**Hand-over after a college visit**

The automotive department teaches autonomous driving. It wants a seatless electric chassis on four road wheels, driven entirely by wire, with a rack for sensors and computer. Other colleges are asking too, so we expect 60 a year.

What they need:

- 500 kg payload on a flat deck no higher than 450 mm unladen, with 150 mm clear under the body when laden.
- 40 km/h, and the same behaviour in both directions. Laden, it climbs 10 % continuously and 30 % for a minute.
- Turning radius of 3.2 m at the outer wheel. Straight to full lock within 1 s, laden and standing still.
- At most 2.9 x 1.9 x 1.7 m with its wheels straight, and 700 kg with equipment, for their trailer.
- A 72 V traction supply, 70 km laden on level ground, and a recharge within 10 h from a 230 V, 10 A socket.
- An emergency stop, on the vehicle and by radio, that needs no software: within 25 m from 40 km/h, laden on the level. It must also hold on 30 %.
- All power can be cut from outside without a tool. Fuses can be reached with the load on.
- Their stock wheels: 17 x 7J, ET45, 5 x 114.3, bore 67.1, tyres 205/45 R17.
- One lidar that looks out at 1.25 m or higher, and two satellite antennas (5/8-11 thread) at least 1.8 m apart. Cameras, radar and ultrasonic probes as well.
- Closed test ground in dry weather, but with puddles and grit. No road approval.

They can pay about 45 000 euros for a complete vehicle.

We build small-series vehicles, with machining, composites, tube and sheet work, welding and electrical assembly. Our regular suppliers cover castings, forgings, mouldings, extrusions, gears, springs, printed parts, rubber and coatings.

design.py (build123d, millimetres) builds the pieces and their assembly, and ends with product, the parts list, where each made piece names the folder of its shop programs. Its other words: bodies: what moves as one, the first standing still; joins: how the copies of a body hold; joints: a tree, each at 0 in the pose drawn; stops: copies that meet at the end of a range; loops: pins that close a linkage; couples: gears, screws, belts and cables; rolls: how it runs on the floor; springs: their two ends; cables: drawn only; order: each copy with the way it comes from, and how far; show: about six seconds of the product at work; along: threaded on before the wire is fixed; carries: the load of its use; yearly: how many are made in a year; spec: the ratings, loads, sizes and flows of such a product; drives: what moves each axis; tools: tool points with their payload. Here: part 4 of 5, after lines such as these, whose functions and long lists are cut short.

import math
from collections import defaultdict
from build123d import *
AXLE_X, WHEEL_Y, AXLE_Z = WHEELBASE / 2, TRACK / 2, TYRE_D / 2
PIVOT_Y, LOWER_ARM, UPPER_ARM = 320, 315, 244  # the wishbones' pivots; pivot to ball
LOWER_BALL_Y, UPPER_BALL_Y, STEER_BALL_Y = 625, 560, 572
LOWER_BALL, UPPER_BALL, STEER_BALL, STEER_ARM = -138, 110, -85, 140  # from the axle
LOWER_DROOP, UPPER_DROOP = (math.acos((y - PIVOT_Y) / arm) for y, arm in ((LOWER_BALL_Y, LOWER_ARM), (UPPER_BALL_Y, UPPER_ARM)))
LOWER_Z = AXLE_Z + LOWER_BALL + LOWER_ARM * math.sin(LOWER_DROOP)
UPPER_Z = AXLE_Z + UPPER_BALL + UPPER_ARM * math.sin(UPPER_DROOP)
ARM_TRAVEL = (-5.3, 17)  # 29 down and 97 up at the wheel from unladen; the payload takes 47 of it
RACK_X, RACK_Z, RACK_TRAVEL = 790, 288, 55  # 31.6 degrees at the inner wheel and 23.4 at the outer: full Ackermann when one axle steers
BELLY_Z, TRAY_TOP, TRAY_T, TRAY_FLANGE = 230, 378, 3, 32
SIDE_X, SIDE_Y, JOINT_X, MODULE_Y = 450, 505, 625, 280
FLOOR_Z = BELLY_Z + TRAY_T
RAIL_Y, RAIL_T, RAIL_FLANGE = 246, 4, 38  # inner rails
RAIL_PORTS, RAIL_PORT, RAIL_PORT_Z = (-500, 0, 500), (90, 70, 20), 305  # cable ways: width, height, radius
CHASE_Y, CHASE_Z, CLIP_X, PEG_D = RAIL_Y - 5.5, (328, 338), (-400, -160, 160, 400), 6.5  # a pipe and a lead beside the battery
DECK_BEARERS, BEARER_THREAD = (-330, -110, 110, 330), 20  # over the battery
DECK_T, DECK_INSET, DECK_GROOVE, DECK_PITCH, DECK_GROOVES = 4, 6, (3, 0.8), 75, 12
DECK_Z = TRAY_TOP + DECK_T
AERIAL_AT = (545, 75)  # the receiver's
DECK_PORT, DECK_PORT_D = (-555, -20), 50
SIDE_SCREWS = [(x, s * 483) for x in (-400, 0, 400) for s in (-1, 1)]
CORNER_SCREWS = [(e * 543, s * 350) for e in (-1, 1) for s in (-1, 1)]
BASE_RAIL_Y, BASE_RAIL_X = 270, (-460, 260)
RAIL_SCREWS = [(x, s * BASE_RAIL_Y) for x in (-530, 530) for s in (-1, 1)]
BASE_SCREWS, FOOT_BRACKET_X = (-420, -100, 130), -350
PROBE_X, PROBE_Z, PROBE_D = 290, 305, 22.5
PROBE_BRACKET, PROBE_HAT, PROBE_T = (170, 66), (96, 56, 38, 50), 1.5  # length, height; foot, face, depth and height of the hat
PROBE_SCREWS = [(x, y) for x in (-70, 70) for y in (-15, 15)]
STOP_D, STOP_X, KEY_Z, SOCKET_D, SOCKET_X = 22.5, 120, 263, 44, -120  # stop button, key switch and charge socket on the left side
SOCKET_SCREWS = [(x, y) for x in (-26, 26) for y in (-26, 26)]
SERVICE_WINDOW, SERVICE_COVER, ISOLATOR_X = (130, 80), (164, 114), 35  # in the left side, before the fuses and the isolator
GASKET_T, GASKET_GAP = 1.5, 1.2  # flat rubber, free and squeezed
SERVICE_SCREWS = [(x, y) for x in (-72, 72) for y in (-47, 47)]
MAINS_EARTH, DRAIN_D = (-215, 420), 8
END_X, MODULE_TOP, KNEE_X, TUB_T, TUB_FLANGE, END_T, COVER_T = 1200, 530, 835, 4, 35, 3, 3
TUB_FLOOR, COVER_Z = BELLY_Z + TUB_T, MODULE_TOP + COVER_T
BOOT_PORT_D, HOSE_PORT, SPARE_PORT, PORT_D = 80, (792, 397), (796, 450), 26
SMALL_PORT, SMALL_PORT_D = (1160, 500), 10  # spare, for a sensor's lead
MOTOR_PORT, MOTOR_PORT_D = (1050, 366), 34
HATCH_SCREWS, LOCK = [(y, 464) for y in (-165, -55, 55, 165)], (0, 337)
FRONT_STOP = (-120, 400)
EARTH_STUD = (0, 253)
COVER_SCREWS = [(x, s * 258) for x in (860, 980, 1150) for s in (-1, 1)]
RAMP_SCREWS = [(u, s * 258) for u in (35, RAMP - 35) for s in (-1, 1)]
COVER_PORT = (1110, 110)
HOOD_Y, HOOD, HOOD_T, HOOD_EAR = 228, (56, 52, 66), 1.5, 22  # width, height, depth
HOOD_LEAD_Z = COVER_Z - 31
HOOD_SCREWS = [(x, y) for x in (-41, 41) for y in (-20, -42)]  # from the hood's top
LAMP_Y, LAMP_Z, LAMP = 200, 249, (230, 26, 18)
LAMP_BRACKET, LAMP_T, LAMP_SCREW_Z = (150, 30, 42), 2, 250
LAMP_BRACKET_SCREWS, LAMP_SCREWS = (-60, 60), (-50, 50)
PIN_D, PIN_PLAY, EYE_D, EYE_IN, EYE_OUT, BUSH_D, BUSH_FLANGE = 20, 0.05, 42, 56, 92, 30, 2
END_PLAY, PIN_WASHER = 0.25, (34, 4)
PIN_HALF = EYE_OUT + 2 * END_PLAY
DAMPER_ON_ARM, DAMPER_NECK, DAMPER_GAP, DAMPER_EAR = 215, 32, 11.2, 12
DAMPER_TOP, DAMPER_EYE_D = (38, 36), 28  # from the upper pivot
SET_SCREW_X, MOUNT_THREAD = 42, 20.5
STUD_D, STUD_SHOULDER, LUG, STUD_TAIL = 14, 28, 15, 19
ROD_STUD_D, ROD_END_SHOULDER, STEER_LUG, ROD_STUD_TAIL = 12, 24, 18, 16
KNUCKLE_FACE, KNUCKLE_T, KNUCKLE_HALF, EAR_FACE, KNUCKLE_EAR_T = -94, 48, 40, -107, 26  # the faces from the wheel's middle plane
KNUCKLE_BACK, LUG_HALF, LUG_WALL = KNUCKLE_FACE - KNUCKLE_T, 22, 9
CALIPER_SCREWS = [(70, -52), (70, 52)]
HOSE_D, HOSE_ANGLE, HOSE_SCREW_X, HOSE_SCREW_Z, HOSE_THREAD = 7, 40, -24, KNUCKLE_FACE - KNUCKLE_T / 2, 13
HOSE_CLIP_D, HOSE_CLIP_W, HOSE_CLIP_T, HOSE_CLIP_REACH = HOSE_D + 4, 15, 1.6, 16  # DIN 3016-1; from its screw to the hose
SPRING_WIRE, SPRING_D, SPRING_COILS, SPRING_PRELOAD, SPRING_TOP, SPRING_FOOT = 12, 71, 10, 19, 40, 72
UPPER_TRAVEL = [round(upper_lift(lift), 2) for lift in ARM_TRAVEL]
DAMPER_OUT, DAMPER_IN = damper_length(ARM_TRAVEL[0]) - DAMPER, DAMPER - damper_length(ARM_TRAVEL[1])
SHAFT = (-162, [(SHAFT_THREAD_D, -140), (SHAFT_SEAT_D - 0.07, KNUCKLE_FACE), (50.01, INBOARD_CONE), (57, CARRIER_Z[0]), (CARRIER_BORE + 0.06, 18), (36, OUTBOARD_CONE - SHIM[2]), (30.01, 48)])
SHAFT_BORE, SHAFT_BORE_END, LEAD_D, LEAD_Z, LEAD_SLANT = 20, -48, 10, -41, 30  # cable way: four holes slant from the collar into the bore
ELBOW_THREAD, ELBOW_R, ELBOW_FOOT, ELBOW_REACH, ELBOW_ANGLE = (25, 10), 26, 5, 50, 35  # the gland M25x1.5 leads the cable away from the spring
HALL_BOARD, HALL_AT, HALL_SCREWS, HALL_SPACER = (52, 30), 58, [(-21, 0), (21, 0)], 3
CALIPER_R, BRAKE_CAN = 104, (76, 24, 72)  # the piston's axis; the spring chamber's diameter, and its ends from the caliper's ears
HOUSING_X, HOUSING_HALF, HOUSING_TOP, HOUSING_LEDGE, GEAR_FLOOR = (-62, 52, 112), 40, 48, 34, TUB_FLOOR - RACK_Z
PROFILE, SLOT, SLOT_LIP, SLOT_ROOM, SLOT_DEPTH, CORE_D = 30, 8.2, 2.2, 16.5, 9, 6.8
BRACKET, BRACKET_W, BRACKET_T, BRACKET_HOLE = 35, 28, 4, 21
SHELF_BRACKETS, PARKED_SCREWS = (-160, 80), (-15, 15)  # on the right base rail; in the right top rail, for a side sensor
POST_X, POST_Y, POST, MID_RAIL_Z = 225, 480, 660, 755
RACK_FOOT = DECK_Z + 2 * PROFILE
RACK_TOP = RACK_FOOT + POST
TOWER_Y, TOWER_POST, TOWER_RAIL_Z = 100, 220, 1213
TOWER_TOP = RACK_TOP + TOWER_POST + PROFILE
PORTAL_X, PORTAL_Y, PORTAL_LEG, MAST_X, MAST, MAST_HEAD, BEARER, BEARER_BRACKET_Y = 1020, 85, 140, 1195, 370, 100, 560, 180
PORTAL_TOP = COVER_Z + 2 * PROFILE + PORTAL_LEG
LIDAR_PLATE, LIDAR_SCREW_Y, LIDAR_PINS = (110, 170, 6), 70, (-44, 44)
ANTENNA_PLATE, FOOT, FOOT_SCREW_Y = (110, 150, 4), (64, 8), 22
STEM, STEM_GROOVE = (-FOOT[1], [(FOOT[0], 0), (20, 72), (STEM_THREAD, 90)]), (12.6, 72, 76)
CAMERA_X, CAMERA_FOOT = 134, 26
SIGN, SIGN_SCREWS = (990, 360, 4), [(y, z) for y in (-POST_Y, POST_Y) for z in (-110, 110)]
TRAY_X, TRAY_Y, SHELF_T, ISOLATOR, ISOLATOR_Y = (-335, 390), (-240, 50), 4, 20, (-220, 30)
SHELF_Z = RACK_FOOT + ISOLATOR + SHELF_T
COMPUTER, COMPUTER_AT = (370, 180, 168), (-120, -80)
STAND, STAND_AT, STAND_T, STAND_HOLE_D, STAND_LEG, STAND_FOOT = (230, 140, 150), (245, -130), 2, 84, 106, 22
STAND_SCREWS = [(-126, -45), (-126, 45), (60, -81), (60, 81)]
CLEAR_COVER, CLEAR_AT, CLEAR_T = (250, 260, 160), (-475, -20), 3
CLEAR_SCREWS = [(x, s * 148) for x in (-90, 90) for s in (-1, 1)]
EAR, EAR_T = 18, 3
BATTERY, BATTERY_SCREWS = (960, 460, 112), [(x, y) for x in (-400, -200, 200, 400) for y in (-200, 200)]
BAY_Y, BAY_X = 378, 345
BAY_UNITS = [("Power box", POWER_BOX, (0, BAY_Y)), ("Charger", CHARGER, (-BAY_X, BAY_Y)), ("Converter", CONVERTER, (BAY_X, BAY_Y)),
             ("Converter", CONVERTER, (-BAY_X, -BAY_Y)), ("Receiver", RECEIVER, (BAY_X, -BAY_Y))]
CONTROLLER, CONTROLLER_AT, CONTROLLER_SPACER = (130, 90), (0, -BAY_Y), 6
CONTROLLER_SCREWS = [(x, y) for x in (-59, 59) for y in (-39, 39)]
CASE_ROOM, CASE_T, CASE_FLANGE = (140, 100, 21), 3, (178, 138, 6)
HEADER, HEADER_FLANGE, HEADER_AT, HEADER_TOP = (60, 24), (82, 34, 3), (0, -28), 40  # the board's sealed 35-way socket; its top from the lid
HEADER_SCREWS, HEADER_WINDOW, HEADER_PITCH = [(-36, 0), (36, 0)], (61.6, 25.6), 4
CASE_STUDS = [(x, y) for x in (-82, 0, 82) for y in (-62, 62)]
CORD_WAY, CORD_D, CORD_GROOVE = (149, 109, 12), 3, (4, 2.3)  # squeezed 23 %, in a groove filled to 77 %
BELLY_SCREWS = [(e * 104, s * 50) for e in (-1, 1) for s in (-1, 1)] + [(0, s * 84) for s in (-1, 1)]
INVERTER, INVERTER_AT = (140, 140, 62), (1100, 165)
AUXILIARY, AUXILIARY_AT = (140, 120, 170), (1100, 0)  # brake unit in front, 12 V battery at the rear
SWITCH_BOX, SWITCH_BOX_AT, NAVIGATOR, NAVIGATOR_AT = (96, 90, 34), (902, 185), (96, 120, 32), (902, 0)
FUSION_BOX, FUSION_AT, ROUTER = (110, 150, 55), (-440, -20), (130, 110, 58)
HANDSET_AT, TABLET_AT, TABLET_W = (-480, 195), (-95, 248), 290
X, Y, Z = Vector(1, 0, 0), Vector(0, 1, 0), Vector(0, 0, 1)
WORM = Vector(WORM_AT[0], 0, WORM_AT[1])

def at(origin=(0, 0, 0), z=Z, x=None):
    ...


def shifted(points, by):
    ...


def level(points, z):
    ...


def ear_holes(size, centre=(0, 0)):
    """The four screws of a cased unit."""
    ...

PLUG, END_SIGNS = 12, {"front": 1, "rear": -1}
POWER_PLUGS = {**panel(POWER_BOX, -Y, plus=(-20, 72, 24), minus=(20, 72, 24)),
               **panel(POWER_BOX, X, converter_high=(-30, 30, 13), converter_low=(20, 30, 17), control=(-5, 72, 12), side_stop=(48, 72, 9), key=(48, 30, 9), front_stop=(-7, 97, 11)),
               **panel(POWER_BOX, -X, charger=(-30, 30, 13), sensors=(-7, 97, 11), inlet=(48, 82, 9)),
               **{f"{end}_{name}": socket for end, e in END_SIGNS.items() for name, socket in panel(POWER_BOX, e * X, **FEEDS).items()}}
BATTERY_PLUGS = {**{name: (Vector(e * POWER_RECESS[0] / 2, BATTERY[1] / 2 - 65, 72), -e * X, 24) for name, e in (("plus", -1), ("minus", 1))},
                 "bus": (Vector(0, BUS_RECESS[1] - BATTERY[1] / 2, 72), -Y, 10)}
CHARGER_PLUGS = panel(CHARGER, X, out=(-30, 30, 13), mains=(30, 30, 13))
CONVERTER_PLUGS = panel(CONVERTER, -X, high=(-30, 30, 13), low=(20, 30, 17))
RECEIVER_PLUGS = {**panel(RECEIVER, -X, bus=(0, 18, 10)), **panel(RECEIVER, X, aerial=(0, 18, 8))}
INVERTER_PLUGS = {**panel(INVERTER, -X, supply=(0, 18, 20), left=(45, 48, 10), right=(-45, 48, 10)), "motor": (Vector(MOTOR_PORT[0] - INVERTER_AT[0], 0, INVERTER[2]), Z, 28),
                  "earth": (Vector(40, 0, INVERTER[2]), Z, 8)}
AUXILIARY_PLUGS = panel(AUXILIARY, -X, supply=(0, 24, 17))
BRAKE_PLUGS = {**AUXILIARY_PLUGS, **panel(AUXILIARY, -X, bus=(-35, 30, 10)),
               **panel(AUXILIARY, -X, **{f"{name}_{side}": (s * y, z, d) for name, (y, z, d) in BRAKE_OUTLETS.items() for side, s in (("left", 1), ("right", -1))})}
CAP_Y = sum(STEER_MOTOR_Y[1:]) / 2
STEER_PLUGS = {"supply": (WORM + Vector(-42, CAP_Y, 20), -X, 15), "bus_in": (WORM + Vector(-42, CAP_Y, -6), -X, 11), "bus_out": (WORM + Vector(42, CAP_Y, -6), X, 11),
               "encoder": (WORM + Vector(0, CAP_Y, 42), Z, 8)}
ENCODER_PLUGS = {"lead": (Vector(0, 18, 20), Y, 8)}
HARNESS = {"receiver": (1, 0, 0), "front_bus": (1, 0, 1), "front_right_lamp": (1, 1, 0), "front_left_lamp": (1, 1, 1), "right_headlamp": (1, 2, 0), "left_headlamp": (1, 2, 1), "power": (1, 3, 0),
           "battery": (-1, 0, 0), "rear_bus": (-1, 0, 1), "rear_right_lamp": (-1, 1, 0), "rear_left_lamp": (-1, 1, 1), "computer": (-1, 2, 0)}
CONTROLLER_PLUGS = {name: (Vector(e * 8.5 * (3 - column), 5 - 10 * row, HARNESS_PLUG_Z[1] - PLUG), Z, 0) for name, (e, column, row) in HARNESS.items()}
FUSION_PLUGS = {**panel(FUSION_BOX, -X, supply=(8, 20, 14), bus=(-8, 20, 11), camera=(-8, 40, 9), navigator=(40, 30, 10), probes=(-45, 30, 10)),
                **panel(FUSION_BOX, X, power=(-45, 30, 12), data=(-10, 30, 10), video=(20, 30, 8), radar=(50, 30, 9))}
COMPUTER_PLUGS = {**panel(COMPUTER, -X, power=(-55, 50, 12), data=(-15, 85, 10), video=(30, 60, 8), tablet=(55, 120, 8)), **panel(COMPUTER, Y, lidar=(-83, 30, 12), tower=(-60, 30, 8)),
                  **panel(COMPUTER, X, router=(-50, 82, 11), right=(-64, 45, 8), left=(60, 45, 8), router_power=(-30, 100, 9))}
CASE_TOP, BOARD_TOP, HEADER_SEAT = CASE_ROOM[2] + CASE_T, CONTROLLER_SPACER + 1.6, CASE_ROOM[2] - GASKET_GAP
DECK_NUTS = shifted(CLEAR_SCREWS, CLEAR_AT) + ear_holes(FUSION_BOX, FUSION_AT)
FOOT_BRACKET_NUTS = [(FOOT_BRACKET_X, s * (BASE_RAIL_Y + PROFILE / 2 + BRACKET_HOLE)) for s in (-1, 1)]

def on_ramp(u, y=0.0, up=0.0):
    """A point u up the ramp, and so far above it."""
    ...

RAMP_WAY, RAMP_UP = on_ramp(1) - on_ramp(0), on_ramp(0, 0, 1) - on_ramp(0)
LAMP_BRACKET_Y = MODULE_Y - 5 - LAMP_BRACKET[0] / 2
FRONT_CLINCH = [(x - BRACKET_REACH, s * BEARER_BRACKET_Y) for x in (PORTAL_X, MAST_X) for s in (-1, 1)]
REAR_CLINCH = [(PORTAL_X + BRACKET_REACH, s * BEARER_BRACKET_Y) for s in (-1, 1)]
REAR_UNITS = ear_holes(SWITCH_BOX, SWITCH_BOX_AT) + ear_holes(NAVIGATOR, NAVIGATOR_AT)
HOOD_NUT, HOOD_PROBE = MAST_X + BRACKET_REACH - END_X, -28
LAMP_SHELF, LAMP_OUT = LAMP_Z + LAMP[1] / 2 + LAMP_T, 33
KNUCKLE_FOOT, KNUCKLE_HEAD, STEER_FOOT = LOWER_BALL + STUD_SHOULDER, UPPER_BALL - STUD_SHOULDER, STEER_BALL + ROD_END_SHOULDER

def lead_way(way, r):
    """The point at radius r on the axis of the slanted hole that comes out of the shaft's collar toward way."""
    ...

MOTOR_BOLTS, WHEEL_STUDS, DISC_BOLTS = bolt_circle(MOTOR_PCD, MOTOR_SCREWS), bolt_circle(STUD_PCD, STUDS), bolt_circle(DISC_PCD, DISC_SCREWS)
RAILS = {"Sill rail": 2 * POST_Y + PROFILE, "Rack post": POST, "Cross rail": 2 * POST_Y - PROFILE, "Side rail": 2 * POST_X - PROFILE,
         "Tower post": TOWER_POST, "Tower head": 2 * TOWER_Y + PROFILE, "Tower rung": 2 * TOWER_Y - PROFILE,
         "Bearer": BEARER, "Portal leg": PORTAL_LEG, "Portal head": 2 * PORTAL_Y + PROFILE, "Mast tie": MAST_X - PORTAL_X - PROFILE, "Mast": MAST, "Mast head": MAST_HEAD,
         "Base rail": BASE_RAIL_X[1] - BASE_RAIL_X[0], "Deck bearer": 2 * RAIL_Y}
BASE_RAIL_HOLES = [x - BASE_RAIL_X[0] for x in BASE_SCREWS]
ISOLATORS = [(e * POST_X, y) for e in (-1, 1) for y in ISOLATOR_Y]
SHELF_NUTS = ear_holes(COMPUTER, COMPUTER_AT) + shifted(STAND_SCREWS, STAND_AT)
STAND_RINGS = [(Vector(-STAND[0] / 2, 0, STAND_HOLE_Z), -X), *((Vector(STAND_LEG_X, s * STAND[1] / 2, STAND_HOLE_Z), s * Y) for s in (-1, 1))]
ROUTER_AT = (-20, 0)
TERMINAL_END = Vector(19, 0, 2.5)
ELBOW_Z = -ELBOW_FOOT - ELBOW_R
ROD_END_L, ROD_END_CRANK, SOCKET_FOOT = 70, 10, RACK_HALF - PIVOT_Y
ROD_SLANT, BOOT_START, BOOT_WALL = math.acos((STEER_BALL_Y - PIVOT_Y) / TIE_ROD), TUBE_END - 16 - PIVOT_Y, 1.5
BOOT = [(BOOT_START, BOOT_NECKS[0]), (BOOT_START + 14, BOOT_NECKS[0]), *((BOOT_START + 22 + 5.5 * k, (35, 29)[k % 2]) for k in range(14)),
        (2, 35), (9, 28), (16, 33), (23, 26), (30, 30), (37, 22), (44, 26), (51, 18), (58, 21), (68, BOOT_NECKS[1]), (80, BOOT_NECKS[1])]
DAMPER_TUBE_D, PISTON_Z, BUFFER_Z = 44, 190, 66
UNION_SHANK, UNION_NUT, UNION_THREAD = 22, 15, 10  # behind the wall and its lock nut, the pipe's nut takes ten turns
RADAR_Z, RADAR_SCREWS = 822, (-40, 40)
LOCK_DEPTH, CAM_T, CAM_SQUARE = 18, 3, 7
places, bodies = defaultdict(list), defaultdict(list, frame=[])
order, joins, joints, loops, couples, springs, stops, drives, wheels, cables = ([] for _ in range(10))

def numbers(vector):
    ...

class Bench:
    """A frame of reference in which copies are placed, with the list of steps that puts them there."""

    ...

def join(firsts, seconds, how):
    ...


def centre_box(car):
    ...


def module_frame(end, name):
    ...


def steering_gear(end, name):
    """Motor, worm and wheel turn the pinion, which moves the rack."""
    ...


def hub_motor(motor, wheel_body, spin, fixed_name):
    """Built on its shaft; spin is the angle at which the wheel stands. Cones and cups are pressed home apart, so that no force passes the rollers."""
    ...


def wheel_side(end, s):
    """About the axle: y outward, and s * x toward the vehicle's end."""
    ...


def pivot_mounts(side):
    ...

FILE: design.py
def corner(end, name, s, spin):
    """One wheel with its suspension."""
    side = wheel_side(end, s)
    lower, upper, knuckle, wheel, rod, piston, damper = (f"{name} {part}" for part in ("lower arm", "upper arm", "knuckle", "wheel", "tie rod", "damper rod", "damper"))
    rack = f"{name.split()[0]} rack"
    lower_ball, upper_ball = (Vector(0, y, AXLE_Z + z) for y, z in ((LOWER_BALL_Y, LOWER_BALL), (UPPER_BALL_Y, UPPER_BALL)))

    def arm(piece, body, z, droop, length, ball, stud_way, way):
        group = side.aside(Pos(0, PIVOT_Y, z) * Rot(-math.degrees(droop), 0, 0), body)
        made = group.put(piece)
        for e in (-1, 1):
            join(group.put("Pivot bush", at((e * EYE_IN, 0, 0), e * X), -e * X, 45), made, "press")
        socket = group.place("Ball socket", at((0, length, 0), stud_way))
        plumb = stud_way.rotate(Axis.X, math.degrees(droop))
        group.step(socket + side.place("Ball stud", at(ball, stud_way), knuckle), [-stud_way * 21.5, -plumb * 70])
        join(socket, made, "press")
        side.mount(f"{name} {piece.lower()}", group, way, 120)
        pivot = side.within(Pos(0, PIVOT_Y, z))
        pivot.put("Pivot pin", at(z=X), s * X, 190)
        for e in (-1, 1):
            pivot.drive("Pin washer", [(e * PIN_HALF, 0, 0)], e * X, 10)
            pivot.drive("Button screw M10x20", [(e * (PIN_HALF + PIN_WASHER[1]), 0, 0)], e * X, 22)
        return made

    def lock_pin(z):
        side.drive("Set screw M6x10", [(SET_SCREW_X, PIVOT_Y + (PIN_D - PIN_PLAY) / 2 + 10, z)], Y, 12)

    top = Vector(0, PIVOT_Y + DAMPER_TOP[0], UPPER_Z + DAMPER_TOP[1])
    foot = Vector(0, PIVOT_Y + DAMPER_ON_ARM * math.cos(LOWER_DROOP), LOWER_Z - DAMPER_ON_ARM * math.sin(LOWER_DROOP))
    down = (foot - top).normalized()
    strut = side.aside()
    strut_rod, strut_tube = strut.place("Damper rod", at(top, down, X), piston), strut.place("Damper tube", at(foot, -down, X), damper)
    strut.step(strut_rod + strut_tube)
    coil = strut.put("Coil spring", at(top + down * SPRING_TOP, down), down, 340)
    strut.put("Spring seat", at(foot, -down, X), down, 100, damper)
    strut.put("Lock ring", at(foot - down * (SPRING_FOOT - 13), -down, X), down, 90, damper)
    side.mount(f"{name} strut", strut, X.cross(down), 80)
    half = DAMPER_GAP + DAMPER_EAR
    side.drive("Cap screw M10x60", [top + X * half], X, 65)
    side.drive("Lock nut M10", [top - X * half], -X, 18)
    arm("Lower arm", lower, LOWER_Z, LOWER_DROOP, LOWER_ARM, lower_ball, Z, -Z)
    lock_pin(LOWER_Z)
    side.drive("Cap screw M10x80", [foot + X * DAMPER_NECK], X, 85, lower)
    side.drive("Lock nut M10", [foot - X * DAMPER_NECK], -X, 18, lower)

    inner, outer = Vector(s * (RACK_X - AXLE_X), PIVOT_Y, RACK_Z), Vector(-s * STEER_ARM, STEER_BALL_Y, AXLE_Z + STEER_BALL)
    along = (outer - inner).normalized()
    socket, tie = side.place("Rack socket", at(inner, Y), rack), side.place("Tie rod", at(inner, along), rod)
    side.step(socket + tie, Y, 90)
    boot = side.put("Boot", at(inner, Y, along - Y * along.Y), body=rod, along=tie[0])
    side.put("Jam nut M14", at(outer - along * ROD_END_L, -along), along, 40, rod)
    side.step(side.place("Rod end", at(outer, Z - along * along.Z, along), rod) + side.place("Rod end stud", at(outer), knuckle), along, 35)

    axle = at((0, WHEEL_Y, AXLE_Z), Y, X)
    unit = side.aside(body=knuckle)
    unit.put("Left knuckle" if s > 0 else "Right knuckle", axle * Rot(0, 0, 180))
    motor = unit.aside(axle * Rot(0, 0, 180))
    core, iron = hub_motor(motor, wheel, spin, name)
    unit.mount(f"{name} motor", motor, Y, 80)
    inboard = unit.within(axle)
    inboard.drive("Shaft washer", [(0, 0, KNUCKLE_BACK)], -Z, 25)
    inboard.drive("Shaft nut", [(0, 0, KNUCKLE_BACK - 3)], -Z, 20)
    inboard.put("Cable elbow", Pos(0, 0, SHAFT[0]) * Rot(0, 0, s * (90 - ELBOW_ANGLE) - 90), -Z, 12)
    brake = inboard.within(Rot(0, 0, 90 - 90 * s))
    brake.put("Caliper", way=X, travel=100)
    brake.drive("Cap screw M10x40", level(CALIPER_SCREWS, EAR_FACE - KNUCKLE_EAR_T), -Z, 45)
    clip = unit.within(Pos(s * HOSE_SCREW_X, WHEEL_Y + HOSE_SCREW_Z, AXLE_Z + KNUCKLE_HEAD) * Rot(0, 0, s * HOSE_ANGLE - 90))
    clip.put("Hose clip", way=Z, travel=15)
    clip.drive("Cap screw M6x12", [(0, 0, HOSE_CLIP_T)], Z, 14)
    side.mount(f"{name} wheel carrier", unit, Z, 400)
    side.put("Lock nut M14", at(lower_ball + Z * (STUD_SHOULDER + LUG)), [Z * (STUD_TAIL + 1), -Y * 50, s * X * 220], body=knuckle)
    side.drive("Lock nut M12", [outer + Z * (ROD_END_SHOULDER + STEER_LUG)], Z, 20, knuckle)
    arm("Upper arm", upper, UPPER_Z, UPPER_DROOP, UPPER_ARM, upper_ball, -Z, Z)
    lock_pin(UPPER_Z)
    side.put("Lock nut M14", at(upper_ball - Z * (STUD_SHOULDER + LUG), -Z), [-Z * (STUD_TAIL + 1), -s * X * 220], body=knuckle)

    wall = lambda port: (s * (port[0] - AXLE_X), MODULE_Y, port[1])
    side.drive("Hose fitting", [wall(HOSE_PORT)], Y, 15)
    side.drive("Thin nut M10", [Vector(wall(HOSE_PORT)) - Y * TUB_T], -Y, 45)
    side.drive("Union nut", [Vector(wall(HOSE_PORT)) - Y * UNION_SHANK], -Y, [-Y * 35, Z * 200])
    side.drive("Side grommet", [wall(MOTOR_PORT)], Y, 12)
    side.drive("Blind grommet", [wall(SPARE_PORT)], Y, 12)
    side.drive("Small blind grommet", [wall(SMALL_PORT)], Y, 12)
    road = side.within(axle * Rot(0, 0, 180 + spin), wheel)
    tyre = road.place("Tyre")
    road.step(road.place("Rim") + tyre, Z, 200)
    road.put("Wheel nut", [Pos(x, y) for x, y in WHEEL_STUDS], Z, 30)
    join(road.put("Hub cap", way=Z, travel=20), [tyre[0].replace("Tyre", "Rim")], "snap")

    side.joint(f"{name} suspension", "hinge", "frame", lower, (0, PIVOT_Y, LOWER_Z), X, range=list(ARM_TRAVEL))
    side.joint(f"{name} upper pivot", "hinge", "frame", upper, (0, PIVOT_Y, UPPER_Z), X, range=UPPER_TRAVEL)
    # The ball joints and the damper's eye follow the arms and the rack. At full droop and lock they lean 24 degrees, of the 27 that their sockets allow; the rack's ball 30 of 32
    side.joint(f"{name} kingpin", "ball", lower, knuckle, lower_ball, Z)
    side.joint(f"{name} rack ball", "ball", rack, rod, inner, along)
    side.joint(f"{name} damper eye", "hinge", "frame", piston, top, X)
    side.joint(f"{name} damper stroke", "slide", piston, damper, top + down * PISTON_Z, -down, range=[-round(DAMPER_OUT, 2), round(DAMPER_IN, 2)])
    joints.append({"name": wheel, "type": "hinge", "on": knuckle, "moves": wheel, "at": side.point(0, WHEEL_Y, AXLE_Z), "axis": [0, 1, 0]})
    loops.append({"type": "ball", "between": [upper, knuckle], "at": side.point(upper_ball), "axis": side.way(Z)})
    loops.append({"type": "ball", "between": [rod, knuckle], "at": side.point(outer), "axis": side.way(Z)})
    loops.append({"between": [damper, lower], "at": side.point(foot), "axis": side.way(X)})
    for joint, travel in (("suspension", ARM_TRAVEL), ("upper pivot", UPPER_TRAVEL)):
        stops.extend({"joint": f"{name} {joint}", "at": angle, "between": strut_rod + strut_tube} for angle in travel)
    springs.append({"copy": coil[0], "from": [piston, side.point(top + down * SPRING_TOP)], "to": [damper, side.point(foot - down * SPRING_FOOT)]})
    springs.append({"copy": boot[0], "from": ["frame", side.point(inner + Y * BOOT_START)], "to": [rod, side.point(inner + along * BOOT[-1][0])]})
    # Direct drive: 4.4 kW at 72 V and 350 rpm, which is 40 km/h. With 1110 kg the rated torque climbs 12 % without end; 30 % takes four times 253 N m, for a minute at most
    drives.append({"joint": wheel, "by": core + [iron[0].replace("Rotor ring", "Rotor magnets")], "rated": 120, "peak": 310, "speed": 2100, "brake": True})
    wheels.append([wheel, tyre[0]])


def probe(face, t):
    face.drive("Probe", [(0, 0, 0)], Z, 22)
    face.drive("Thin nut M22", [(0, 0, -t)], -Z, 18)


def controller_unit(belly):
    """The board in its sealed case, on the lid that closes the floor's window. It is plugged in under the chassis, on the harness's slack, and then lifted in."""
    unit = belly.aside()
    lid = unit.put("Belly lid", Pos(0, 0, -TRAY_T))
    for piece, points in (("Clinch stud M3x16", CONTROLLER_SCREWS), ("Clinch stud M4x16", CASE_STUDS)):
        join(unit.put(piece, [Pos(x, y, -TRAY_T) for x, y in points], -Z, 18), lid, "press")
    unit.drive("Board spacer 6", level(CONTROLLER_SCREWS, 0), Z, 15)
    header, card = unit.within(Pos(*HEADER_AT)), unit.aside()
    join(card.put("Controller board", Pos(0, 0, CONTROLLER_SPACER)), card.put("Controller socket", Pos(*HEADER_AT), Z, 10), "solder")
    unit.mount("controller board", card, Z, 15)
    unit.drive("Lock nut M3", level(CONTROLLER_SCREWS, BOARD_TOP), Z, 10)
    header.put("Socket gasket", Pos(0, 0, HEADER_SEAT), Z, 25)
    hood = unit.aside()
    hood.put("Controller case")
    hood.put("Sealing cord", Pos(0, 0, CORD_GROOVE[1] / 2), -Z, 8)
    unit.mount("controller case", hood, Z, 45)
    unit.drive("Washer M4", level(CASE_STUDS, CASE_FLANGE[2]), Z, 10)
    unit.drive("Lock nut M4", level(CASE_STUDS, CASE_FLANGE[2] + 0.8), Z, 10)
    header.drive("Washer M3", level(HEADER_SCREWS, CASE_TOP), Z, 10)
    header.drive("Cap screw M3x10", level(HEADER_SCREWS, CASE_TOP + 0.5), Z, 12)
    join(header.put("Harness plug", way=Z, travel=20), ["Controller socket-1"], "snap")
    belly.mount("controller", unit, -Z, 65)
    belly.drive("Button screw M5x8", level(BELLY_SCREWS, -TRAY_T), -Z, 10)


def electrics(car):
    for piece, size, centre in BAY_UNITS:
        car.unit(piece, size, centre, FLOOR_Z)
    controller_unit(car.within(Pos(*CONTROLLER_AT, BELLY_Z)))
    car.earth((*MAINS_EARTH, FLOOR_Z), Z, TRAY_T, [Y])
    window = car.within(at((0, SIDE_Y, PROBE_Z), Y))
    window.put("Service gasket", way=Z, travel=10)
    door = window.aside(Pos(0, 0, GASKET_GAP))
    door.put("Service cover")
    door.drive("Isolator handle", [(ISOLATOR_X, 0, COVER_T)], Z, 60)
    door.drive("Thin nut M22", [(ISOLATOR_X, 0, 0)], -Z, 60)
    window.mount("service cover", door, Z, 60)
    window.drive("Button screw M5x10", level(SERVICE_SCREWS, GASKET_GAP + COVER_T), Z, 12)
    for piece, z in (("Stop button", PROBE_Z), ("Key switch", KEY_Z)):
        car.drive(piece, [(STOP_X, SIDE_Y, z)], Y, 40)
        car.put("Thin nut M22", at((STOP_X, SIDE_Y - TRAY_T, z), -Y), -Y, 33)
    car.drive("Charge socket", [(SOCKET_X, SIDE_Y, PROBE_Z)], Y, 30)
    car.drive("Button screw M5x8", [(SOCKET_X + u, SIDE_Y + EAR_T, PROBE_Z + v) for u, v in SOCKET_SCREWS], Y, 10)
    car.put("Battery", Pos(0, 0, FLOOR_Z), Z, 160)
    car.drive("Button screw M10x20", level(BATTERY_SCREWS, BELLY_Z), -Z, 25)
    for s in (-1, 1):
        for x in (-PROBE_X, PROBE_X):
            side = car.within(at((x, s * SIDE_Y, PROBE_Z), s * Y))
            side.drive("Probe grommet", [(0, 0, 0)], Z, 10)
            hat = side.aside()
            hat.put("Probe bracket")
            probe(hat.within(Pos(0, 0, PROBE_HAT[2])), PROBE_T)
            side.mount(f"side probe {len(places['Probe'])}", hat, Z, 10)
            side.drive("Button screw M5x8", level(PROBE_SCREWS, PROBE_T), Z, 10)


def module_fittings(end, name):
    front = name == "front"
    for s in (-1, 1):
        end.unit("Inverter", INVERTER, (INVERTER_AT[0], s * INVERTER_AT[1]), TUB_FLOOR, travel=310, screw="M5x10")
    end.unit("Brake unit" if front else "Auxiliary battery", AUXILIARY, AUXILIARY_AT, TUB_FLOOR, travel=310, screw="M5x10")
    face = end.within(at((END_X, 0, 0), X, Y))
    face.earth((*EARTH_STUD, -END_T), -Z, END_T, [-X, X])
    face.drive("Lead grommet", [(s * y, z, 0) for s in (-1, 1) for y, z in ((HOOD_Y, HOOD_LEAD_Z), (LAMP_BRACKET_Y, LAMP_SCREW_Z))], Z, 10)
    door = face.aside()
    door.put("Front hatch" if front else "Rear hatch")
    latch = f"{name} lock"
    lock = door.step(door.place("Lock", Pos(*LOCK, COVER_T)) + door.place("Lock barrel", Pos(*LOCK, COVER_T), latch), Z, 40)
    if front:
        door.drive("Stop button", [(*FRONT_STOP, COVER_T)], Z, 40)
    door.drive("Thin nut M22", level([LOCK] + [FRONT_STOP] * front, 0), -Z, 40)
    door.put("Lock cam", Pos(*LOCK, COVER_T - LOCK_DEPTH), -Z, 25, latch)
    door.drive("Button screw M5x8", [(*LOCK, COVER_T - LOCK_DEPTH - CAM_T)], -Z, 10, latch)
    face.joint(latch, "hinge", "frame", latch, (*LOCK, 0), Z, range=[0, 90], holds_by=lock)
    face.mount(f"{name} hatch", door, [Y * 16, Z * 45])
    face.drive("Button screw M5x8", level(HATCH_SCREWS, COVER_T), Z, 10)
    for s in (-1, 1):
        foot = face.within(Pos(s * LAMP_BRACKET_Y, LAMP_SHELF))
        foot.put("Lamp bracket", way=Z, travel=10)
        foot.drive("Button screw M5x8", [(u, LAMP_SCREW_Z - LAMP_SHELF, LAMP_T) for u in LAMP_BRACKET_SCREWS], Z, 10)
        foot.put("Position lamp" if front else "Tail lamp", Pos(s * (LAMP_Y - LAMP_BRACKET_Y), -LAMP_T, LAMP_OUT), -Y, 30)
        foot.drive("Button screw M5x8", [(u, 0, LAMP_OUT) for u in LAMP_SCREWS], Y, 10)
        top = face.within(Pos(s * HOOD_Y, COVER_Z))
        if front:
            top.put("Headlamp", way=Z, travel=10)
            top.drive("Button screw M5x8", level(HOOD_SCREWS, 3), Z, 10)
            continue
        hood = top.aside()
        shell = hood.put("Probe hood")
        hood.clinch(shell, 6, [(0, -HOOD_T, HOOD_NUT)], -Y)
        probe(hood.within(Pos(0, HOOD_PROBE, HOOD[2])), HOOD_T)
        top.mount(f"rear probe {len(places['Probe'])}", hood, Z, 10)
        top.drive("Button screw M5x8", level(HOOD_SCREWS, HOOD_T), Z, 10)
    lid = end.aside(Pos(0, 0, MODULE_TOP))
    cover = lid.put("Front cover" if front else "Rear cover")
    lid.clinch(cover, 6, level(FRONT_CLINCH if front else REAR_CLINCH, 0), -Z)
    if not front:
        lid.clinch(cover, 5, level(REAR_UNITS, 0), -Z)
    lid.drive("Cover grommet", [(*COVER_PORT, COVER_T)], Z, 10)
    end.mount(f"{name} cover", lid, Z, 20)
    end.drive("Button screw M5x10", level(COVER_SCREWS, COVER_Z), Z, 12)
    ramp = end.within(at(on_ramp(0), RAMP_UP, RAMP_WAY))
    ramp.put("Ramp cover", way=Z, travel=20)
    ramp.drive("Button screw M5x10", level(RAMP_SCREWS, COVER_T), Z, 12)
    if not front:
        end.unit("Switch box", SWITCH_BOX, SWITCH_BOX_AT, COVER_Z, travel=20)
        end.unit("Navigator", NAVIGATOR, NAVIGATOR_AT, COVER_Z, travel=20)


def framework(bench, name, stages, seats=()):
    """Builds a frame of slotted rails in stages of (rails, corners, bracket).
    A rail is (piece, start, axis, way in), a corner (point, leg, leg), a seat (point, way out) for the slot nut of a fitting."""
    rails = [(piece, Vector(start), axis, way) for stage in stages for piece, start, axis, way in stage[0]]
    nuts = defaultdict(list)

    def under(point, out):
        """The rail whose face lies at the point."""
        for k, (piece, start, axis, _) in enumerate(rails):
            off = Vector(point) - out * 4 - start
            if 0 < off.dot(axis) < RAILS[piece] and max(map(abs, off - axis * off.dot(axis))) < PROFILE / 2:
                return k

    def screw_point(point, leg, out):
        k = under(Vector(point) + leg * BRACKET_HOLE, out)
        spot = Vector(point) + leg * (PROFILE / 2 if k is not None and not rails[k][2].dot(leg) else BRACKET_HOLE)
        if k is not None:
            nuts[k].append(at(spot, out, rails[k][2]))
        return spot + out * BRACKET_T

    def open_side(point, a, b):
        side = Vector(*map(abs, a.cross(b)))
        return -side if side.dot(Vector(point)) < 0 else side

    screws = [[(screw_point(point, leg, out), (*out, *open_side(point, a, b))) for point, a, b in corners for leg, out in ((a, b), (b, a))] for _, corners, _ in stages]
    for point, out in seats:
        nuts[under(point, out)].append(at(point, out, rails[under(point, out)][2]))
    count = 0
    for (some, corners, bracket), heads in zip(stages, screws):
        for piece, start, axis, way in rails[count:count + len(some)]:
            spot = at(start, axis, Y if axis == X else X)
            if nuts[count]:
                group = bench.aside()
                group.put(piece, spot)
                group.put("Slot nut", nuts[count], axis, RAILS[piece])
                bench.mount(f"{name} rail {count + 1}", group, way, 45)
            else:
                bench.put(piece, spot, way, 45)
            if piece == "Base rail":
                bench.drive("Cap screw M6x35", [start + axis * u + Z * (PROFILE / 2 - SLOT_DEPTH) for u in BASE_RAIL_HOLES], Z, 45)
            count += 1
        for way in sorted({tuple(a + b) for _, a, b in corners}):
            bench.put(bracket, [at(point, a.cross(b), a) for point, a, b in corners if tuple(a + b) == way], Vector(way), 8)
        for ways in sorted({ways for _, ways in heads}):
            out, side = Vector(ways[:3]), Vector(ways[3:])
            bench.drive("Cap screw M6x12", [p for p, its in heads if its == ways], out, [out * 42, side * 45])


def cable_ties(bench, piece, rail, spots):
    join(bench.put(piece, spots, in_place="tied"), [rail], "tie")


def sensor_rack(car):
    h, sides = PROFILE / 2, (-1, 1)
    four = [(e, s) for e in sides for s in sides]
    inner_x, inner_y, sill, top = POST_X - h, POST_Y - h, RACK_FOOT - h, RACK_TOP - h
    across = lambda z, way: [("Cross rail", (e * POST_X, -inner_y, z), Y, way or e * X) for e in sides]
    along = lambda z, way: [("Side rail", (-inner_x, s * POST_Y, z), X, way or s * Y) for s in sides]
    black, bright = "Corner bracket", "Bright bracket"
    stages = [
        ([("Base rail", (BASE_RAIL_X[0], s * BASE_RAIL_Y, DECK_Z + h), X, Z) for s in sides], [((FOOT_BRACKET_X, s * (BASE_RAIL_Y + h), DECK_Z), s * Y, Z) for s in sides], bright),
        ([("Sill rail", (e * POST_X, -POST_Y - h, sill), Y, Z) for e in sides] + along(sill, Z),
         [((e * POST_X - h, s * BASE_RAIL_Y, DECK_Z + PROFILE), -X, Z) for e, s in four] + [((e * inner_x, s * inner_y, sill), -e * X, -s * Y) for e, s in four], black),
        ([("Side rail", (-inner_x, PROFILE - BASE_RAIL_Y, sill), X, Z)], [((x, h - BASE_RAIL_Y, DECK_Z + PROFILE), -Y, Z) for x in SHELF_BRACKETS], bright),
        ([("Rack post", (e * POST_X, s * POST_Y, RACK_FOOT), Z, Z) for e, s in four], [((e * POST_X, s * inner_y, RACK_FOOT), -s * Y, Z) for e, s in four], black),
        (across(MID_RAIL_Z, None) + along(MID_RAIL_Z, None),
         [((e * POST_X, s * inner_y, MID_RAIL_Z + v * h), -s * Y, v * Z) for e, s in four for v in sides] + [((e * inner_x, s * POST_Y, MID_RAIL_Z - e * h), -e * X, -e * Z) for e, s in four], black),
        (across(top, Z) + along(top, Z) + [("Cross rail", (0, -inner_y, top), Y, Z)],
         [((e * POST_X, s * inner_y, top - h), -s * Y, -Z) for e, s in four] + [((e * inner_x, s * POST_Y, top - h), -e * X, -Z) for e, s in four]
         + [((e * h, s * inner_y, top), e * X, -s * Y) for e, s in four], black),
        ([("Tower post", (0, s * TOWER_Y, RACK_TOP), Z, Z) for s in sides], [((0, s * TOWER_Y + v * h, RACK_TOP), v * Y, Z) for s, v in four], black),
        ([("Tower rung", (0, h - TOWER_Y, TOWER_RAIL_Z), Y, X)], [((0, s * (TOWER_Y - h), TOWER_RAIL_Z + v * h), -s * Y, v * Z) for s, v in four], black),
        ([("Tower head", (0, -TOWER_Y - h, TOWER_TOP - h), Y, Z)], [((0, s * (TOWER_Y - h), TOWER_TOP - PROFILE), -s * Y, -Z) for s in sides], black)]
    parked = [Vector(x, -POST_Y - h, top) for x in PARKED_SCREWS]
    sign = [(POST_X + h, y, RACK_TOP - SIGN[1] / 2 + z) for y, z in SIGN_SCREWS]
    lidar = [(0, s * LIDAR_SCREW_Y, TOWER_TOP) for s in sides]
    cameras = [at((0, -CAMERA_FOOT / 2, TOWER_RAIL_Z + h)), *(at((CAMERA_X - s * CAMERA_FOOT, s * POST_Y, top - h), -Z, s * Y) for s in sides)]
    eyes = [(c.position, c.z_axis.direction) for c in cameras]
    framework(car, "rack", stages, [(p, X) for p in sign] + [(p, Z) for p in lidar + level(ISOLATORS, RACK_FOOT)] + [(p, -Y) for p in parked] + eyes)
    car.drive("Washer M6", parked, -Y, 10)
    car.drive("Button screw M6x10", [p - Y * 1.6 for p in parked], -Y, 12)
    for spot, (point, out) in zip(cameras, eyes):
        car.put("Camera", spot, out, 10)
        car.drive("Cap screw M6x12", [point + out * 4], out, 14)
    head = car.aside(Pos(0, 0, TOWER_TOP))
    plate = head.put("Lidar plate")
    for pin, x in zip(("Dowel 4x10", "Diamond pin"), LIDAR_PINS):  # the diamond's lands stand square to the line between the pins
        join(head.put(pin, Pos(x, 0, 1), Z, 12), plate, "press")
    head.step(head.place("Lidar", Pos(0, 0, LIDAR_PLATE[2])) + head.place("Lidar window", Pos(0, 0, LIDAR_PLATE[2])), Z, 15)
    head.drive("Sunk screw M6x14", [(0, 0, 0)], -Z)
    car.mount("lidar", head, Z, 20)
    car.drive("Cap screw M6x14", [Vector(p) + Z * LIDAR_PLATE[2] for p in lidar], Z)
    car.drive("Isolator", level(ISOLATORS, RACK_FOOT), Z, 12)
    shelf = car.aside(Pos(0, 0, SHELF_Z - SHELF_T))
    shelf.clinch(shelf.put("Computer shelf"), 5, level(SHELF_NUTS, 0), -Z)
    car.mount("shelf", shelf, [Z * 150, -X * 700])
    car.drive("Button screw M6x12", level(ISOLATORS, SHELF_Z), Z, [Z * 60, X * 60])
    car.unit("Computer", COMPUTER, COMPUTER_AT, SHELF_Z, [Z * 30, -X * 400], screw="M5x10")
    stand = car.aside(Pos(*STAND_AT, SHELF_Z))
    table = stand.put("Router stand")
    stand.clinch(table, 5, level(ear_holes(ROUTER, ROUTER_AT), STAND[2] - STAND_T), -Z)
    for centre, out in STAND_RINGS:
        stand.drive("Stand grommet", [centre], out, 10)
    stand.unit("Router", ROUTER, ROUTER_AT, STAND[2], travel=20)
    car.mount("router", stand, [Z * 50, X * 200, Z * 500])
    car.drive("Button screw M5x8", level(shifted(STAND_SCREWS, STAND_AT), SHELF_Z + STAND_T), Z, 10)
    car.put("Sign panel", at((POST_X + h, 0, RACK_TOP - SIGN[1] / 2), X, Y), X, 20)
    car.drive("Washer M6", [Vector(p) + X * SIGN[2] for p in sign], X, 10)
    car.drive("Cap screw M6x14", [Vector(p) + X * (SIGN[2] + 1.6) for p in sign], X, 16)
    for piece, post, (x, y), corner_x, heights in (("Long cable tie", "Tower post-2", (0, TOWER_Y), -X, [1145]), ("Long cable tie", "Rack post-2", (-POST_X, POST_Y), -Y, [620, 900]),
                                                   ("Cable tie", "Rack post-1", (-POST_X, -POST_Y), X, [935, 1000]), ("Cable tie", "Rack post-3", (POST_X, -POST_Y), Y, [560, 670]),
                                                   ("Cable tie", "Rack post-4", (POST_X, POST_Y), -X, [560, 670])):
        cable_ties(car, piece, post, [at((x, y, z), Z, corner_x) for z in heights])
    for rail, z, corner_x, along_x in (("Side rail-4", MID_RAIL_Z, Y, (-130, 135)), ("Side rail-6", top, -Z, (-165, -65))):
        cable_ties(car, "Cable tie", rail, [at((x, -POST_Y, z), X, corner_x) for x in along_x])


def sensor_stand(end, name):
    """Antenna portal and mast. Both ends have the bearers' brackets on the side toward the rear."""
    front, h, sides, foot = name == "front", PROFILE / 2, (-1, 1), COVER_Z + PROFILE
    back, head, black = -X if front else X, foot + MAST, "Corner bracket"
    stages = [
        ([("Bearer", (x, -BEARER / 2, foot - h), Y, Z) for x in (PORTAL_X, MAST_X)],
         [(Vector(x, s * y, COVER_Z) + back * h, back, Z) for x, y in ((PORTAL_X, BEARER_BRACKET_Y), (MAST_X, BEARER_BRACKET_Y if front else HOOD_Y)) for s in sides], black),
        ([("Portal leg", (PORTAL_X, s * PORTAL_Y, foot), Z, Z) for s in sides] + [("Mast", (MAST_X, 0, foot), Z, Z)],
         [((x, y + s * h, foot), s * Y, Z) for x, y in ((PORTAL_X, -PORTAL_Y), (PORTAL_X, PORTAL_Y), (MAST_X, 0)) for s in sides], black),
        ([("Portal head", (PORTAL_X, -PORTAL_Y - h, PORTAL_TOP - h), Y, Z), ("Mast tie", (PORTAL_X + h, 0, PORTAL_TOP - h), X, Z), ("Mast head", (MAST_X, -MAST_HEAD / 2, head + h), Y, Z)],
         [((PORTAL_X, s * (PORTAL_Y - h), PORTAL_TOP - PROFILE), -s * Y, -Z) for s in sides] + [((MAST_X, s * h, head), s * Y, -Z) for s in sides]
         + [((MAST_X - h, 0, PORTAL_TOP - PROFILE), -X, -Z), ((PORTAL_X + h, h, PORTAL_TOP - h), X, Y)], black)]
    feet = [Vector(PORTAL_X, s * FOOT_SCREW_Y, PORTAL_TOP) for s in sides]
    sensor = [Vector(MAST_X + h, 0, RADAR_Z + u) for u in RADAR_SCREWS] if front else [Vector(MAST_X + h, -CAMERA_FOOT, head + h)]
    framework(end, f"{name} stand", stages, [(p, Z) for p in feet] + [(p, X) for p in sensor])
    end.put(*(("Radar", at((MAST_X + h, 0, RADAR_Z), X, Z)) if front else ("Mast camera", at(sensor[0], X, -Z))), X, 10)
    end.drive("Cap screw M6x12", [p + X * 4 for p in sensor], X, 14)
    top = PORTAL_TOP + ANTENNA_PLATE[2] + FOOT[1]
    end.put("Antenna plate", Pos(PORTAL_X, 0, PORTAL_TOP), Z, 10)
    end.put("Antenna stem", Pos(PORTAL_X, 0, top), Z, 10)
    end.drive("Button screw M6x20", [(p.X, p.Y, top) for p in feet], Z, 22)
    end.put("Antenna", at((PORTAL_X, 0, top + STEM[1][1][1]), Z, -back), Z, 22)
    if not front:
        cable_ties(end, "Cable tie", "Mast-2", [at((MAST_X, 0, 790))])


def deck(car):
    z = TRAY_TOP - PROFILE / 2
    car.put("Deck bearer", [at((x, -RAIL_Y, z), Y) for x in DECK_BEARERS], Z, 40)
    for s in (-1, 1):
        car.drive("Button screw M8x20", [(x, s * (RAIL_Y + RAIL_T), z) for x in DECK_BEARERS], s * Y, [s * Y * 70, Z * 40])
    top = car.aside(Pos(0, 0, TRAY_TOP))
    plate = top.put("Deck")
    top.clinch(plate, 5, level(DECK_NUTS, 0), -Z)
    top.clinch(plate, 6, level(FOOT_BRACKET_NUTS, 0), -Z)
    join(top.put("Deck seal", way=-Z, travel=10), plate, "glue")
    top.drive("Aerial", [(*AERIAL_AT, DECK_T)], Z, 18)
    top.drive("Thin nut M10", [(*AERIAL_AT, 0)], -Z, 14)
    car.mount("deck", top, Z, 200)
    car.drive("Button screw M6x12", level(SIDE_SCREWS + CORNER_SCREWS + RAIL_SCREWS, DECK_Z), Z, 14)
    car.drive("Deck grommet", [(*DECK_PORT, DECK_Z)], Z, 12)
    car.unit("Fusion box", FUSION_BOX, FUSION_AT, DECK_Z, travel=20, screw="M5x10")
    return plate


ENDS = {"front": Location(), "rear": Rot(0, 0, 180)}
WHEEL_ANGLES = {"front left": 0, "front right": 100, "rear left": 20, "rear right": 90}


def wheel_name(end, s):
    return f"{end} {'left' if (s > 0) == (end == 'front') else 'right'}"


def lay_out():
    """The frames get their clinch nuts, are welded, and are then coated with the threads plugged. Every screw without a locking nut, and each rack socket, goes in with threadlocker."""
    car = Bench()
    ends = {name: car.within(turned) for name, turned in ENDS.items()}
    centre_box(car)
    for name, end in ends.items():
        module_frame(end, name)
        for s in (1, -1):
            pivot_mounts(wheel_side(end, s))
    for name, end in ends.items():
        steering_gear(end, name)
        for s in (1, -1):
            corner(end, wheel_name(name, s), s, WHEEL_ANGLES[wheel_name(name, s)])
    electrics(car)
    plate = deck(car)
    sensor_rack(car)
    for name, end in ends.items():
        module_fittings(end, name)
        sensor_stand(end, name)
    car.put("Clear cover", Pos(*CLEAR_AT, DECK_Z), Z, 170)
    car.drive("Button screw M5x10", level(shifted(CLEAR_SCREWS, CLEAR_AT), DECK_Z + CLEAR_T), Z, 12)
    # The operator's handset and tablet lie on it while it is parked
    join(car.put("Handset", Pos(*HANDSET_AT, DECK_Z), Z, 170), plate, "rests")
    join(car.put("Tablet", Pos(*TABLET_AT, RACK_TOP), Z, 20), ["Cross rail-3", "Cross rail-5"], "rests")


def copies(piece, shape):
    return [place * shape for place in places[piece]]


# ================================================================ Cables and pipes

ORANGE, SHEATH, PALE, COPPER, GREEN = "#e8701a plastic", "black rubber", "#b4b8ba plastic", "copper", "#58a028 plastic"
STEER_Z, BEND = RACK_Z + HOUSING_TOP + WORM.Z, 3.6  # the steering motor's axis; the radius of bends, in diameters

LOW_Z, THIN_Z, UNDER_Z = 330, 317, 252  # 12 V cables and thin leads above the rack; heavy ones under it
TURN_X, BUS_Z, PIPE_Y = (493, 511), 294, 222  # where cables cross beyond the battery's ends; where the buses run; where a brake pipe turns to its union


def plug(piece, copy, sockets, name="lead"):
    """The tip of a plug and the way in which its cable leaves."""
    point, way, _ = sockets[name]
    unit = Bench(places[piece][copy])
    return Vector(unit.point(point + way * PLUG)), Vector(unit.way(way))


def run(corners, r, body="frame"):
    """Points and directions along straights that are joined by arcs of radius r, or as near to it as there is room for."""
    corners = [Vector(p) for p in corners]
    corners = [p for p, a, b in zip(corners, [None, *corners], [*corners[1:], None]) if a is None or b is None or (p - a).cross(b - p).length > 1]
    ways = [(b - a).normalized() for a, b in zip(corners, corners[1:])]
    wants = [0, *(r * math.tan(math.radians(a.get_angle(b)) / 2) for a, b in zip(ways, ways[1:])), 0]
    shares = [1, *(min(1, (b - a).length / max(u + v, 1)) for a, b, u, v in zip(corners, corners[1:], wants, wants[1:])), 1]
    cuts = [want * min(before, after) for want, before, after in zip(wants, shares, shares[1:])]
    points = []
    for k, way in enumerate(ways):
        ends = corners[k] + way * cuts[k], corners[k + 1] - way * cuts[k + 1]
        points += [[body, numbers(p), numbers(way)] for p in (ends if (ends[1] - ends[0]).length > 2 else ends[k == len(ways) - 1:][:1])]
    return points


def leave(end, toward, r):
    """A cable's end, and a corner straight out from it unless the next one lies there."""
    point, way = Vector(end[0]), Vector(end[1])
    return [point] if (Vector(toward) - point).cross(way).length < 0.5 else [point, point + way * (r + 1)]


def lead(d, finish, start, corners, end, r=None, body="frame"):
    tips = [start[0], *corners, end[0]]
    way = [*leave(start, tips[1], BEND * d), *corners, *leave(end, tips[-2], BEND * d)[::-1]]
    cables.append({"d": d, "finish": finish, "through": run(way, r or BEND * d, body)})


def swinging(d, finish, fixed, knuckle, carried):
    """From the frame over a free loop to a knuckle."""
    cables.append({"d": d, "finish": finish, "through": run(fixed, BEND * d) + run(carried, BEND * d, knuckle)})


def lane(e, s, k, start=560, end=900):
    """The k-th thin lead on one side, through the bulkheads and over the steering rack."""
    return [(e * x, s * (172 - 8 * k), THIN_Z) for x in (start, end)]


def chase(s, k):
    """From front to rear beside the battery, in the k-th jaw of the clips."""
    return [(e * 505, s * CHASE_Y, CHASE_Z[k]) for e in (1, -1)]


def terminal(copy):
    return plug("Ring terminal", copy, {"lead": (TERMINAL_END - X * PLUG, X, 0)})


def box(name):
    return plug("Power box", 0, POWER_PLUGS, name)


def controller(name, lane_y):
    """A cable's end in the harness plug, and its bow across the bay to a lane: that slack lets the controller down through the floor."""
    (e, column, row), start = HARNESS[name], plug("Harness plug", 0, CONTROLLER_PLUGS, name)
    x, z = e * (120 + 12 * row), 306 + 7 * column
    return start, [over(start, z), (x, start[0].Y, z), (x, lane_y, z)]


def fusion(name):
    return plug("Fusion box", 0, FUSION_PLUGS, name)


def computer(name):
    return plug("Computer", 0, COMPUTER_PLUGS, name)


def over(end, z):
    return end[0].X, end[0].Y, z


def round_battery(start, x, y, z=None):
    """Along the bay from a plug, through the inner rail at x, and across to y."""
    return [(x, start[0].Y, start[0].Z), (x, y, z or start[0].Z)]


def supply():
    for pole in ("plus", "minus"):  # fast in the power box; they bend aside to be plugged into the battery, from above
        start, end = plug("Battery", 0, BATTERY_PLUGS, pole), box(pole)
        lead(17, ORANGE, start, [(end[0].X, start[0].Y, start[0].Z)], end)
    lead(8, ORANGE, plug("Charger", 0, CHARGER_PLUGS, "out"), [], box("charger"))
    lead(8, SHEATH, ((SOCKET_X - SOCKET_D / 2 + 0.5, SIDE_Y - 15, PROBE_Z), -X), [], plug("Charger", 0, CHARGER_PLUGS, "mains"))
    lead(4, GREEN, ((SOCKET_X, SIDE_Y - 15, PROBE_Z - SOCKET_D / 2 + 0.5), -Z), [(SOCKET_X, SIDE_Y - 15, 246), (MAINS_EARTH[0], SIDE_Y - 15, 246)], terminal(0))
    for name, d, finish in (("high", 8, ORANGE), ("low", 12, SHEATH)):
        lead(d, finish, box(f"converter_{name}"), [], plug("Converter", 0, CONVERTER_PLUGS, name))
    for name, z in (("side_stop", PROBE_Z), ("key", KEY_Z)):
        lead(4, SHEATH, box(name), [(175, BAY_Y + 48, z), (175, SIDE_Y - 28, z)], ((STOP_X + 10, SIDE_Y - 28, z), X))
    start = box("inlet")
    lead(4, SHEATH, start, [(-175, start[0].Y, start[0].Z), (-175, 464, start[0].Z), (SOCKET_X, 464, start[0].Z)], ((SOCKET_X, SIDE_Y - 24, start[0].Z), -Y))
    start = box("sensors")
    lead(6, ORANGE, start, round_battery(start, -524, -330, 282) + [(-475, -408, 263)], plug("Converter", 1, CONVERTER_PLUGS, "high"))
    start, (end, bow) = box("control"), controller("power", -308)
    lead(7, SHEATH, start, round_battery(start, 529, -308) + [(260, -308, bow[-1][2]), *bow[::-1]], end)
    start, bow = controller("battery", -275)
    lead(5, SHEATH, start, bow + [(0, -275, RAIL_PORT_Z)], plug("Battery", 0, BATTERY_PLUGS, "bus"))
    start, bow = controller("receiver", -320)
    lead(5, SHEATH, start, bow + [(220, -320, 280), (220, -BAY_Y, 251)], plug("Receiver", 0, RECEIVER_PLUGS, "bus"))
    start = plug("Receiver", 0, RECEIVER_PLUGS, "aerial")
    lead(4, SHEATH, start, [(470, -BAY_Y, 251), (505, -300, 281), (505, 30, 281), (*AERIAL_AT, 281)], ((*AERIAL_AT, DECK_Z - 14), -Z))


def module_harness(name, e, k):
    """e turns the front module's places into the rear's."""
    turned = lambda *points: [(e * x, e * y, z) for x, y, z in points]
    inverter = lambda s, socket: plug("Inverter", 2 * k + (s > 0), INVERTER_PLUGS, socket)
    steering = lambda socket: plug("Steering motor", k, STEER_PLUGS, socket)
    for side, s, x in (("right", -1, TURN_X[0]), ("left", 1, TURN_X[1])):
        start = box(f"{name}_{side}")
        lead(13, ORANGE, start, round_battery(start, e * x, s * INVERTER_AT[1]) + [(e * 730, s * INVERTER_AT[1], UNDER_Z)], inverter(e * s, "supply"))
        lead(4, GREEN, terminal(2 * k + 1 + (s > 0)), turned((1188, s * 78, EARTH_STUD[1]), (1175, s * 78, 345), (INVERTER_AT[0] + 40, s * INVERTER_AT[1], 345)), inverter(s, "earth"))
    start = box(f"{name}_steering")
    lead(9, SHEATH, start, round_battery(start, e * TURN_X[1], e * 150) + turned((670, 150, LOW_Z), (735, CAP_Y, STEER_Z + 20)), steering("supply"))
    start, way = box(f"{name}_auxiliary"), [(e * x, y, z) for x, y, z in ((730, 112, UNDER_Z), (900, 112, UNDER_Z), (960, 0, 258))]
    lead(9 if e > 0 else 12, SHEATH, start, round_battery(start, e * TURN_X[0], 112) + way, plug("Brake unit" if e > 0 else "Auxiliary battery", 0, AUXILIARY_PLUGS, "supply"))
    start, bow = controller(f"{name}_bus", -285)
    way = [*bow, (e * 260, -285, BUS_Z), (e * 500, -285, BUS_Z)] + turned((500, 124, BUS_Z), (650, 124, 300), (690, 130, STEER_Z - 6), (745, CAP_Y, STEER_Z - 6))
    lead(6, SHEATH, start, way, steering("bus_in"))
    lead(6, SHEATH, steering("bus_out"), turned((945, CAP_Y, STEER_Z - 6), (975, 210, 282)), inverter(1, "left"))
    lead(6, SHEATH, inverter(1, "right"), [], inverter(-1, "left"))
    lead(4, SHEATH, plug("Steering encoder", k, ENCODER_PLUGS), turned((825, 100, STEER_Z + 69)), steering("encoder"))
    for side, s in (("right", -1), ("left", 1)):
        def to_module(lamp, number):
            x, y, z = e * (518 + 5 * number), -295 - 5 * number, THIN_Z + 2.5 * s
            start, bow = controller(lamp, y + 2.5 * s)
            return start, [*bow, (e * 260, y, z), (x, y, z), *lane(e, s, number, abs(x))]
        lamp = [(e * x, s * LAMP_BRACKET_Y, z) for x, z in ((990, THIN_Z), (1181, THIN_Z), (1181, LAMP_SCREW_Z), (END_X + LAMP_OUT - LAMP[2] / 2, LAMP_SCREW_Z))]
        start, way = to_module(f"{name}_{side}_lamp", 0)
        lead(4, SHEATH, start, way + lamp[:-1], (lamp[-1], -e * X))
        if e > 0:
            start, way = to_module(f"{side}_headlamp", 1)
            lead(4, SHEATH, start, way + [(1000, s * HOOD_Y, 410), (1100, s * HOOD_Y, HOOD_LEAD_Z)], ((END_X + 3.5, s * HOOD_Y, HOOD_LEAD_Z), -X))
    if e > 0:
        lead(6, SHEATH, inverter(-1, "right"), [(965, -210, 282), (965, -35, 264)], plug("Brake unit", 0, BRAKE_PLUGS, "bus"))
        start, (y, z) = box("front_stop"), FRONT_STOP
        lead(5, SHEATH, start, [(524, start[0].Y, LOW_Z), *lane(1, 1, 2, 524), (990, 110, 430), (990, y, 430), (1090, y, z)], ((END_X + COVER_T - 34, y, z), -X))


def wheel_harness(name, e, k, s, copy):
    """Motor cable, brake hose and release lead of one corner."""
    turned = lambda *points: [Vector(e * x, e * s * y, z) for x, y, z in points]
    knuckle, side, (x, z), y = f"{wheel_name(name, s)} knuckle", "left" if e * s > 0 else "right", MOTOR_PORT, e * s
    shaft, elbow, tip = Bench(places["Motor shaft"][copy]), Bench(places["Cable elbow"][copy]), plug("Inverter", 2 * k + (s > 0), INVERTER_PLUGS, "motor")[0]
    swinging(18, ORANGE, [tip, *turned((x, INVERTER_AT[1], z - 3), (x, MODULE_Y + 75, z - 3), (x + 55, MODULE_Y + 125, z - 3))], knuckle,
             [elbow.point(reach, 0, ELBOW_Z) for reach in (ELBOW_REACH + 45, ELBOW_R + 4)])
    lead(3, SHEATH, (Vector(shaft.point(0, HALL_AT + 8, LEAD_Z - 0.5)), shaft.way(Y)), [], (Vector(shaft.point(0, 96, LEAD_Z - 0.5)), shaft.way(-Y)), body=knuckle)
    for way, d, finish, reach in [(way, 7, ORANGE, 96) for way in (X, -X, -Y)] + [(Y, 3, SHEATH, HALL_AT - 8)]:
        u, v = (5 * Vector(shaft.way(way)).dot(Vector(elbow.way(axis))) for axis in (X, Y))
        bend = run([elbow.point(p) for p in ((ELBOW_R + 4, v, ELBOW_Z + u), (u, v, ELBOW_Z + u), (u, v, 20))], ELBOW_R - u, knuckle)
        corners = [way * 5 + Z * (SHAFT[0] + 20), lead_way(way, 5), lead_way(way, 29), way * reach + Z * (LEAD_Z - (2.5 if d > 3 else 0.5))]
        cables.append({"d": d, "finish": finish, "through": bend + run([shaft.point(p) for p in corners], 22, knuckle)[1:]})
    (hose_x, hose_z), piston, ear = HOSE_PORT, AXLE_X + CALIPER_R, WHEEL_Y + EAR_FACE
    clip = Bench(places["Hose clip"][copy])
    held = [Vector(clip.point(HOSE_CLIP_REACH, s * along, HOSE_CLIP_D / 2)) for along in (-40, 17.5)]
    swinging(HOSE_D, SHEATH, turned((hose_x, MODULE_Y + 34, hose_z), (hose_x, MODULE_Y + 70, hose_z), (hose_x - 25, MODULE_Y + 130, hose_z)), knuckle,
             held + turned((piston, ear - 12, held[1].Z), (piston, ear - 12, AXLE_Z + 27)))
    union = turned((hose_x, PIPE_Y, hose_z), (hose_x, MODULE_Y - UNION_SHANK, hose_z))
    way = turned((995, PIPE_Y, hose_z)) if e > 0 else [(985, y * 14, THIN_Z), *lane(1, y, 3, 985, 560), *chase(y, 0), *lane(-1, y, 3, 560, 680), *turned((700, PIPE_Y, hose_z))]
    lead(5, COPPER, plug("Brake unit", 0, BRAKE_PLUGS, f"{name}_pipe_{side}"), way + union[:1], (union[1], -y * Y))
    start, cross, can = box(f"{name}_release_{side}")[0], 537 - 2.5 * y, ear - BRAKE_CAN[2] + 18
    swinging(4, SHEATH, [start, (e * 430, start.Y, start.Z), (e * cross, 300, 310), *lane(e, y, 4, cross), *turned((x, 190, z + 35), (x, 240, z + 9), (x, MODULE_Y + 75, z + 9), (x + 60, MODULE_Y + 110, z + 9))],
             knuckle, turned((piston + 70, can, AXLE_Z), (piston + BRAKE_CAN[0] / 2, can, AXLE_Z)))
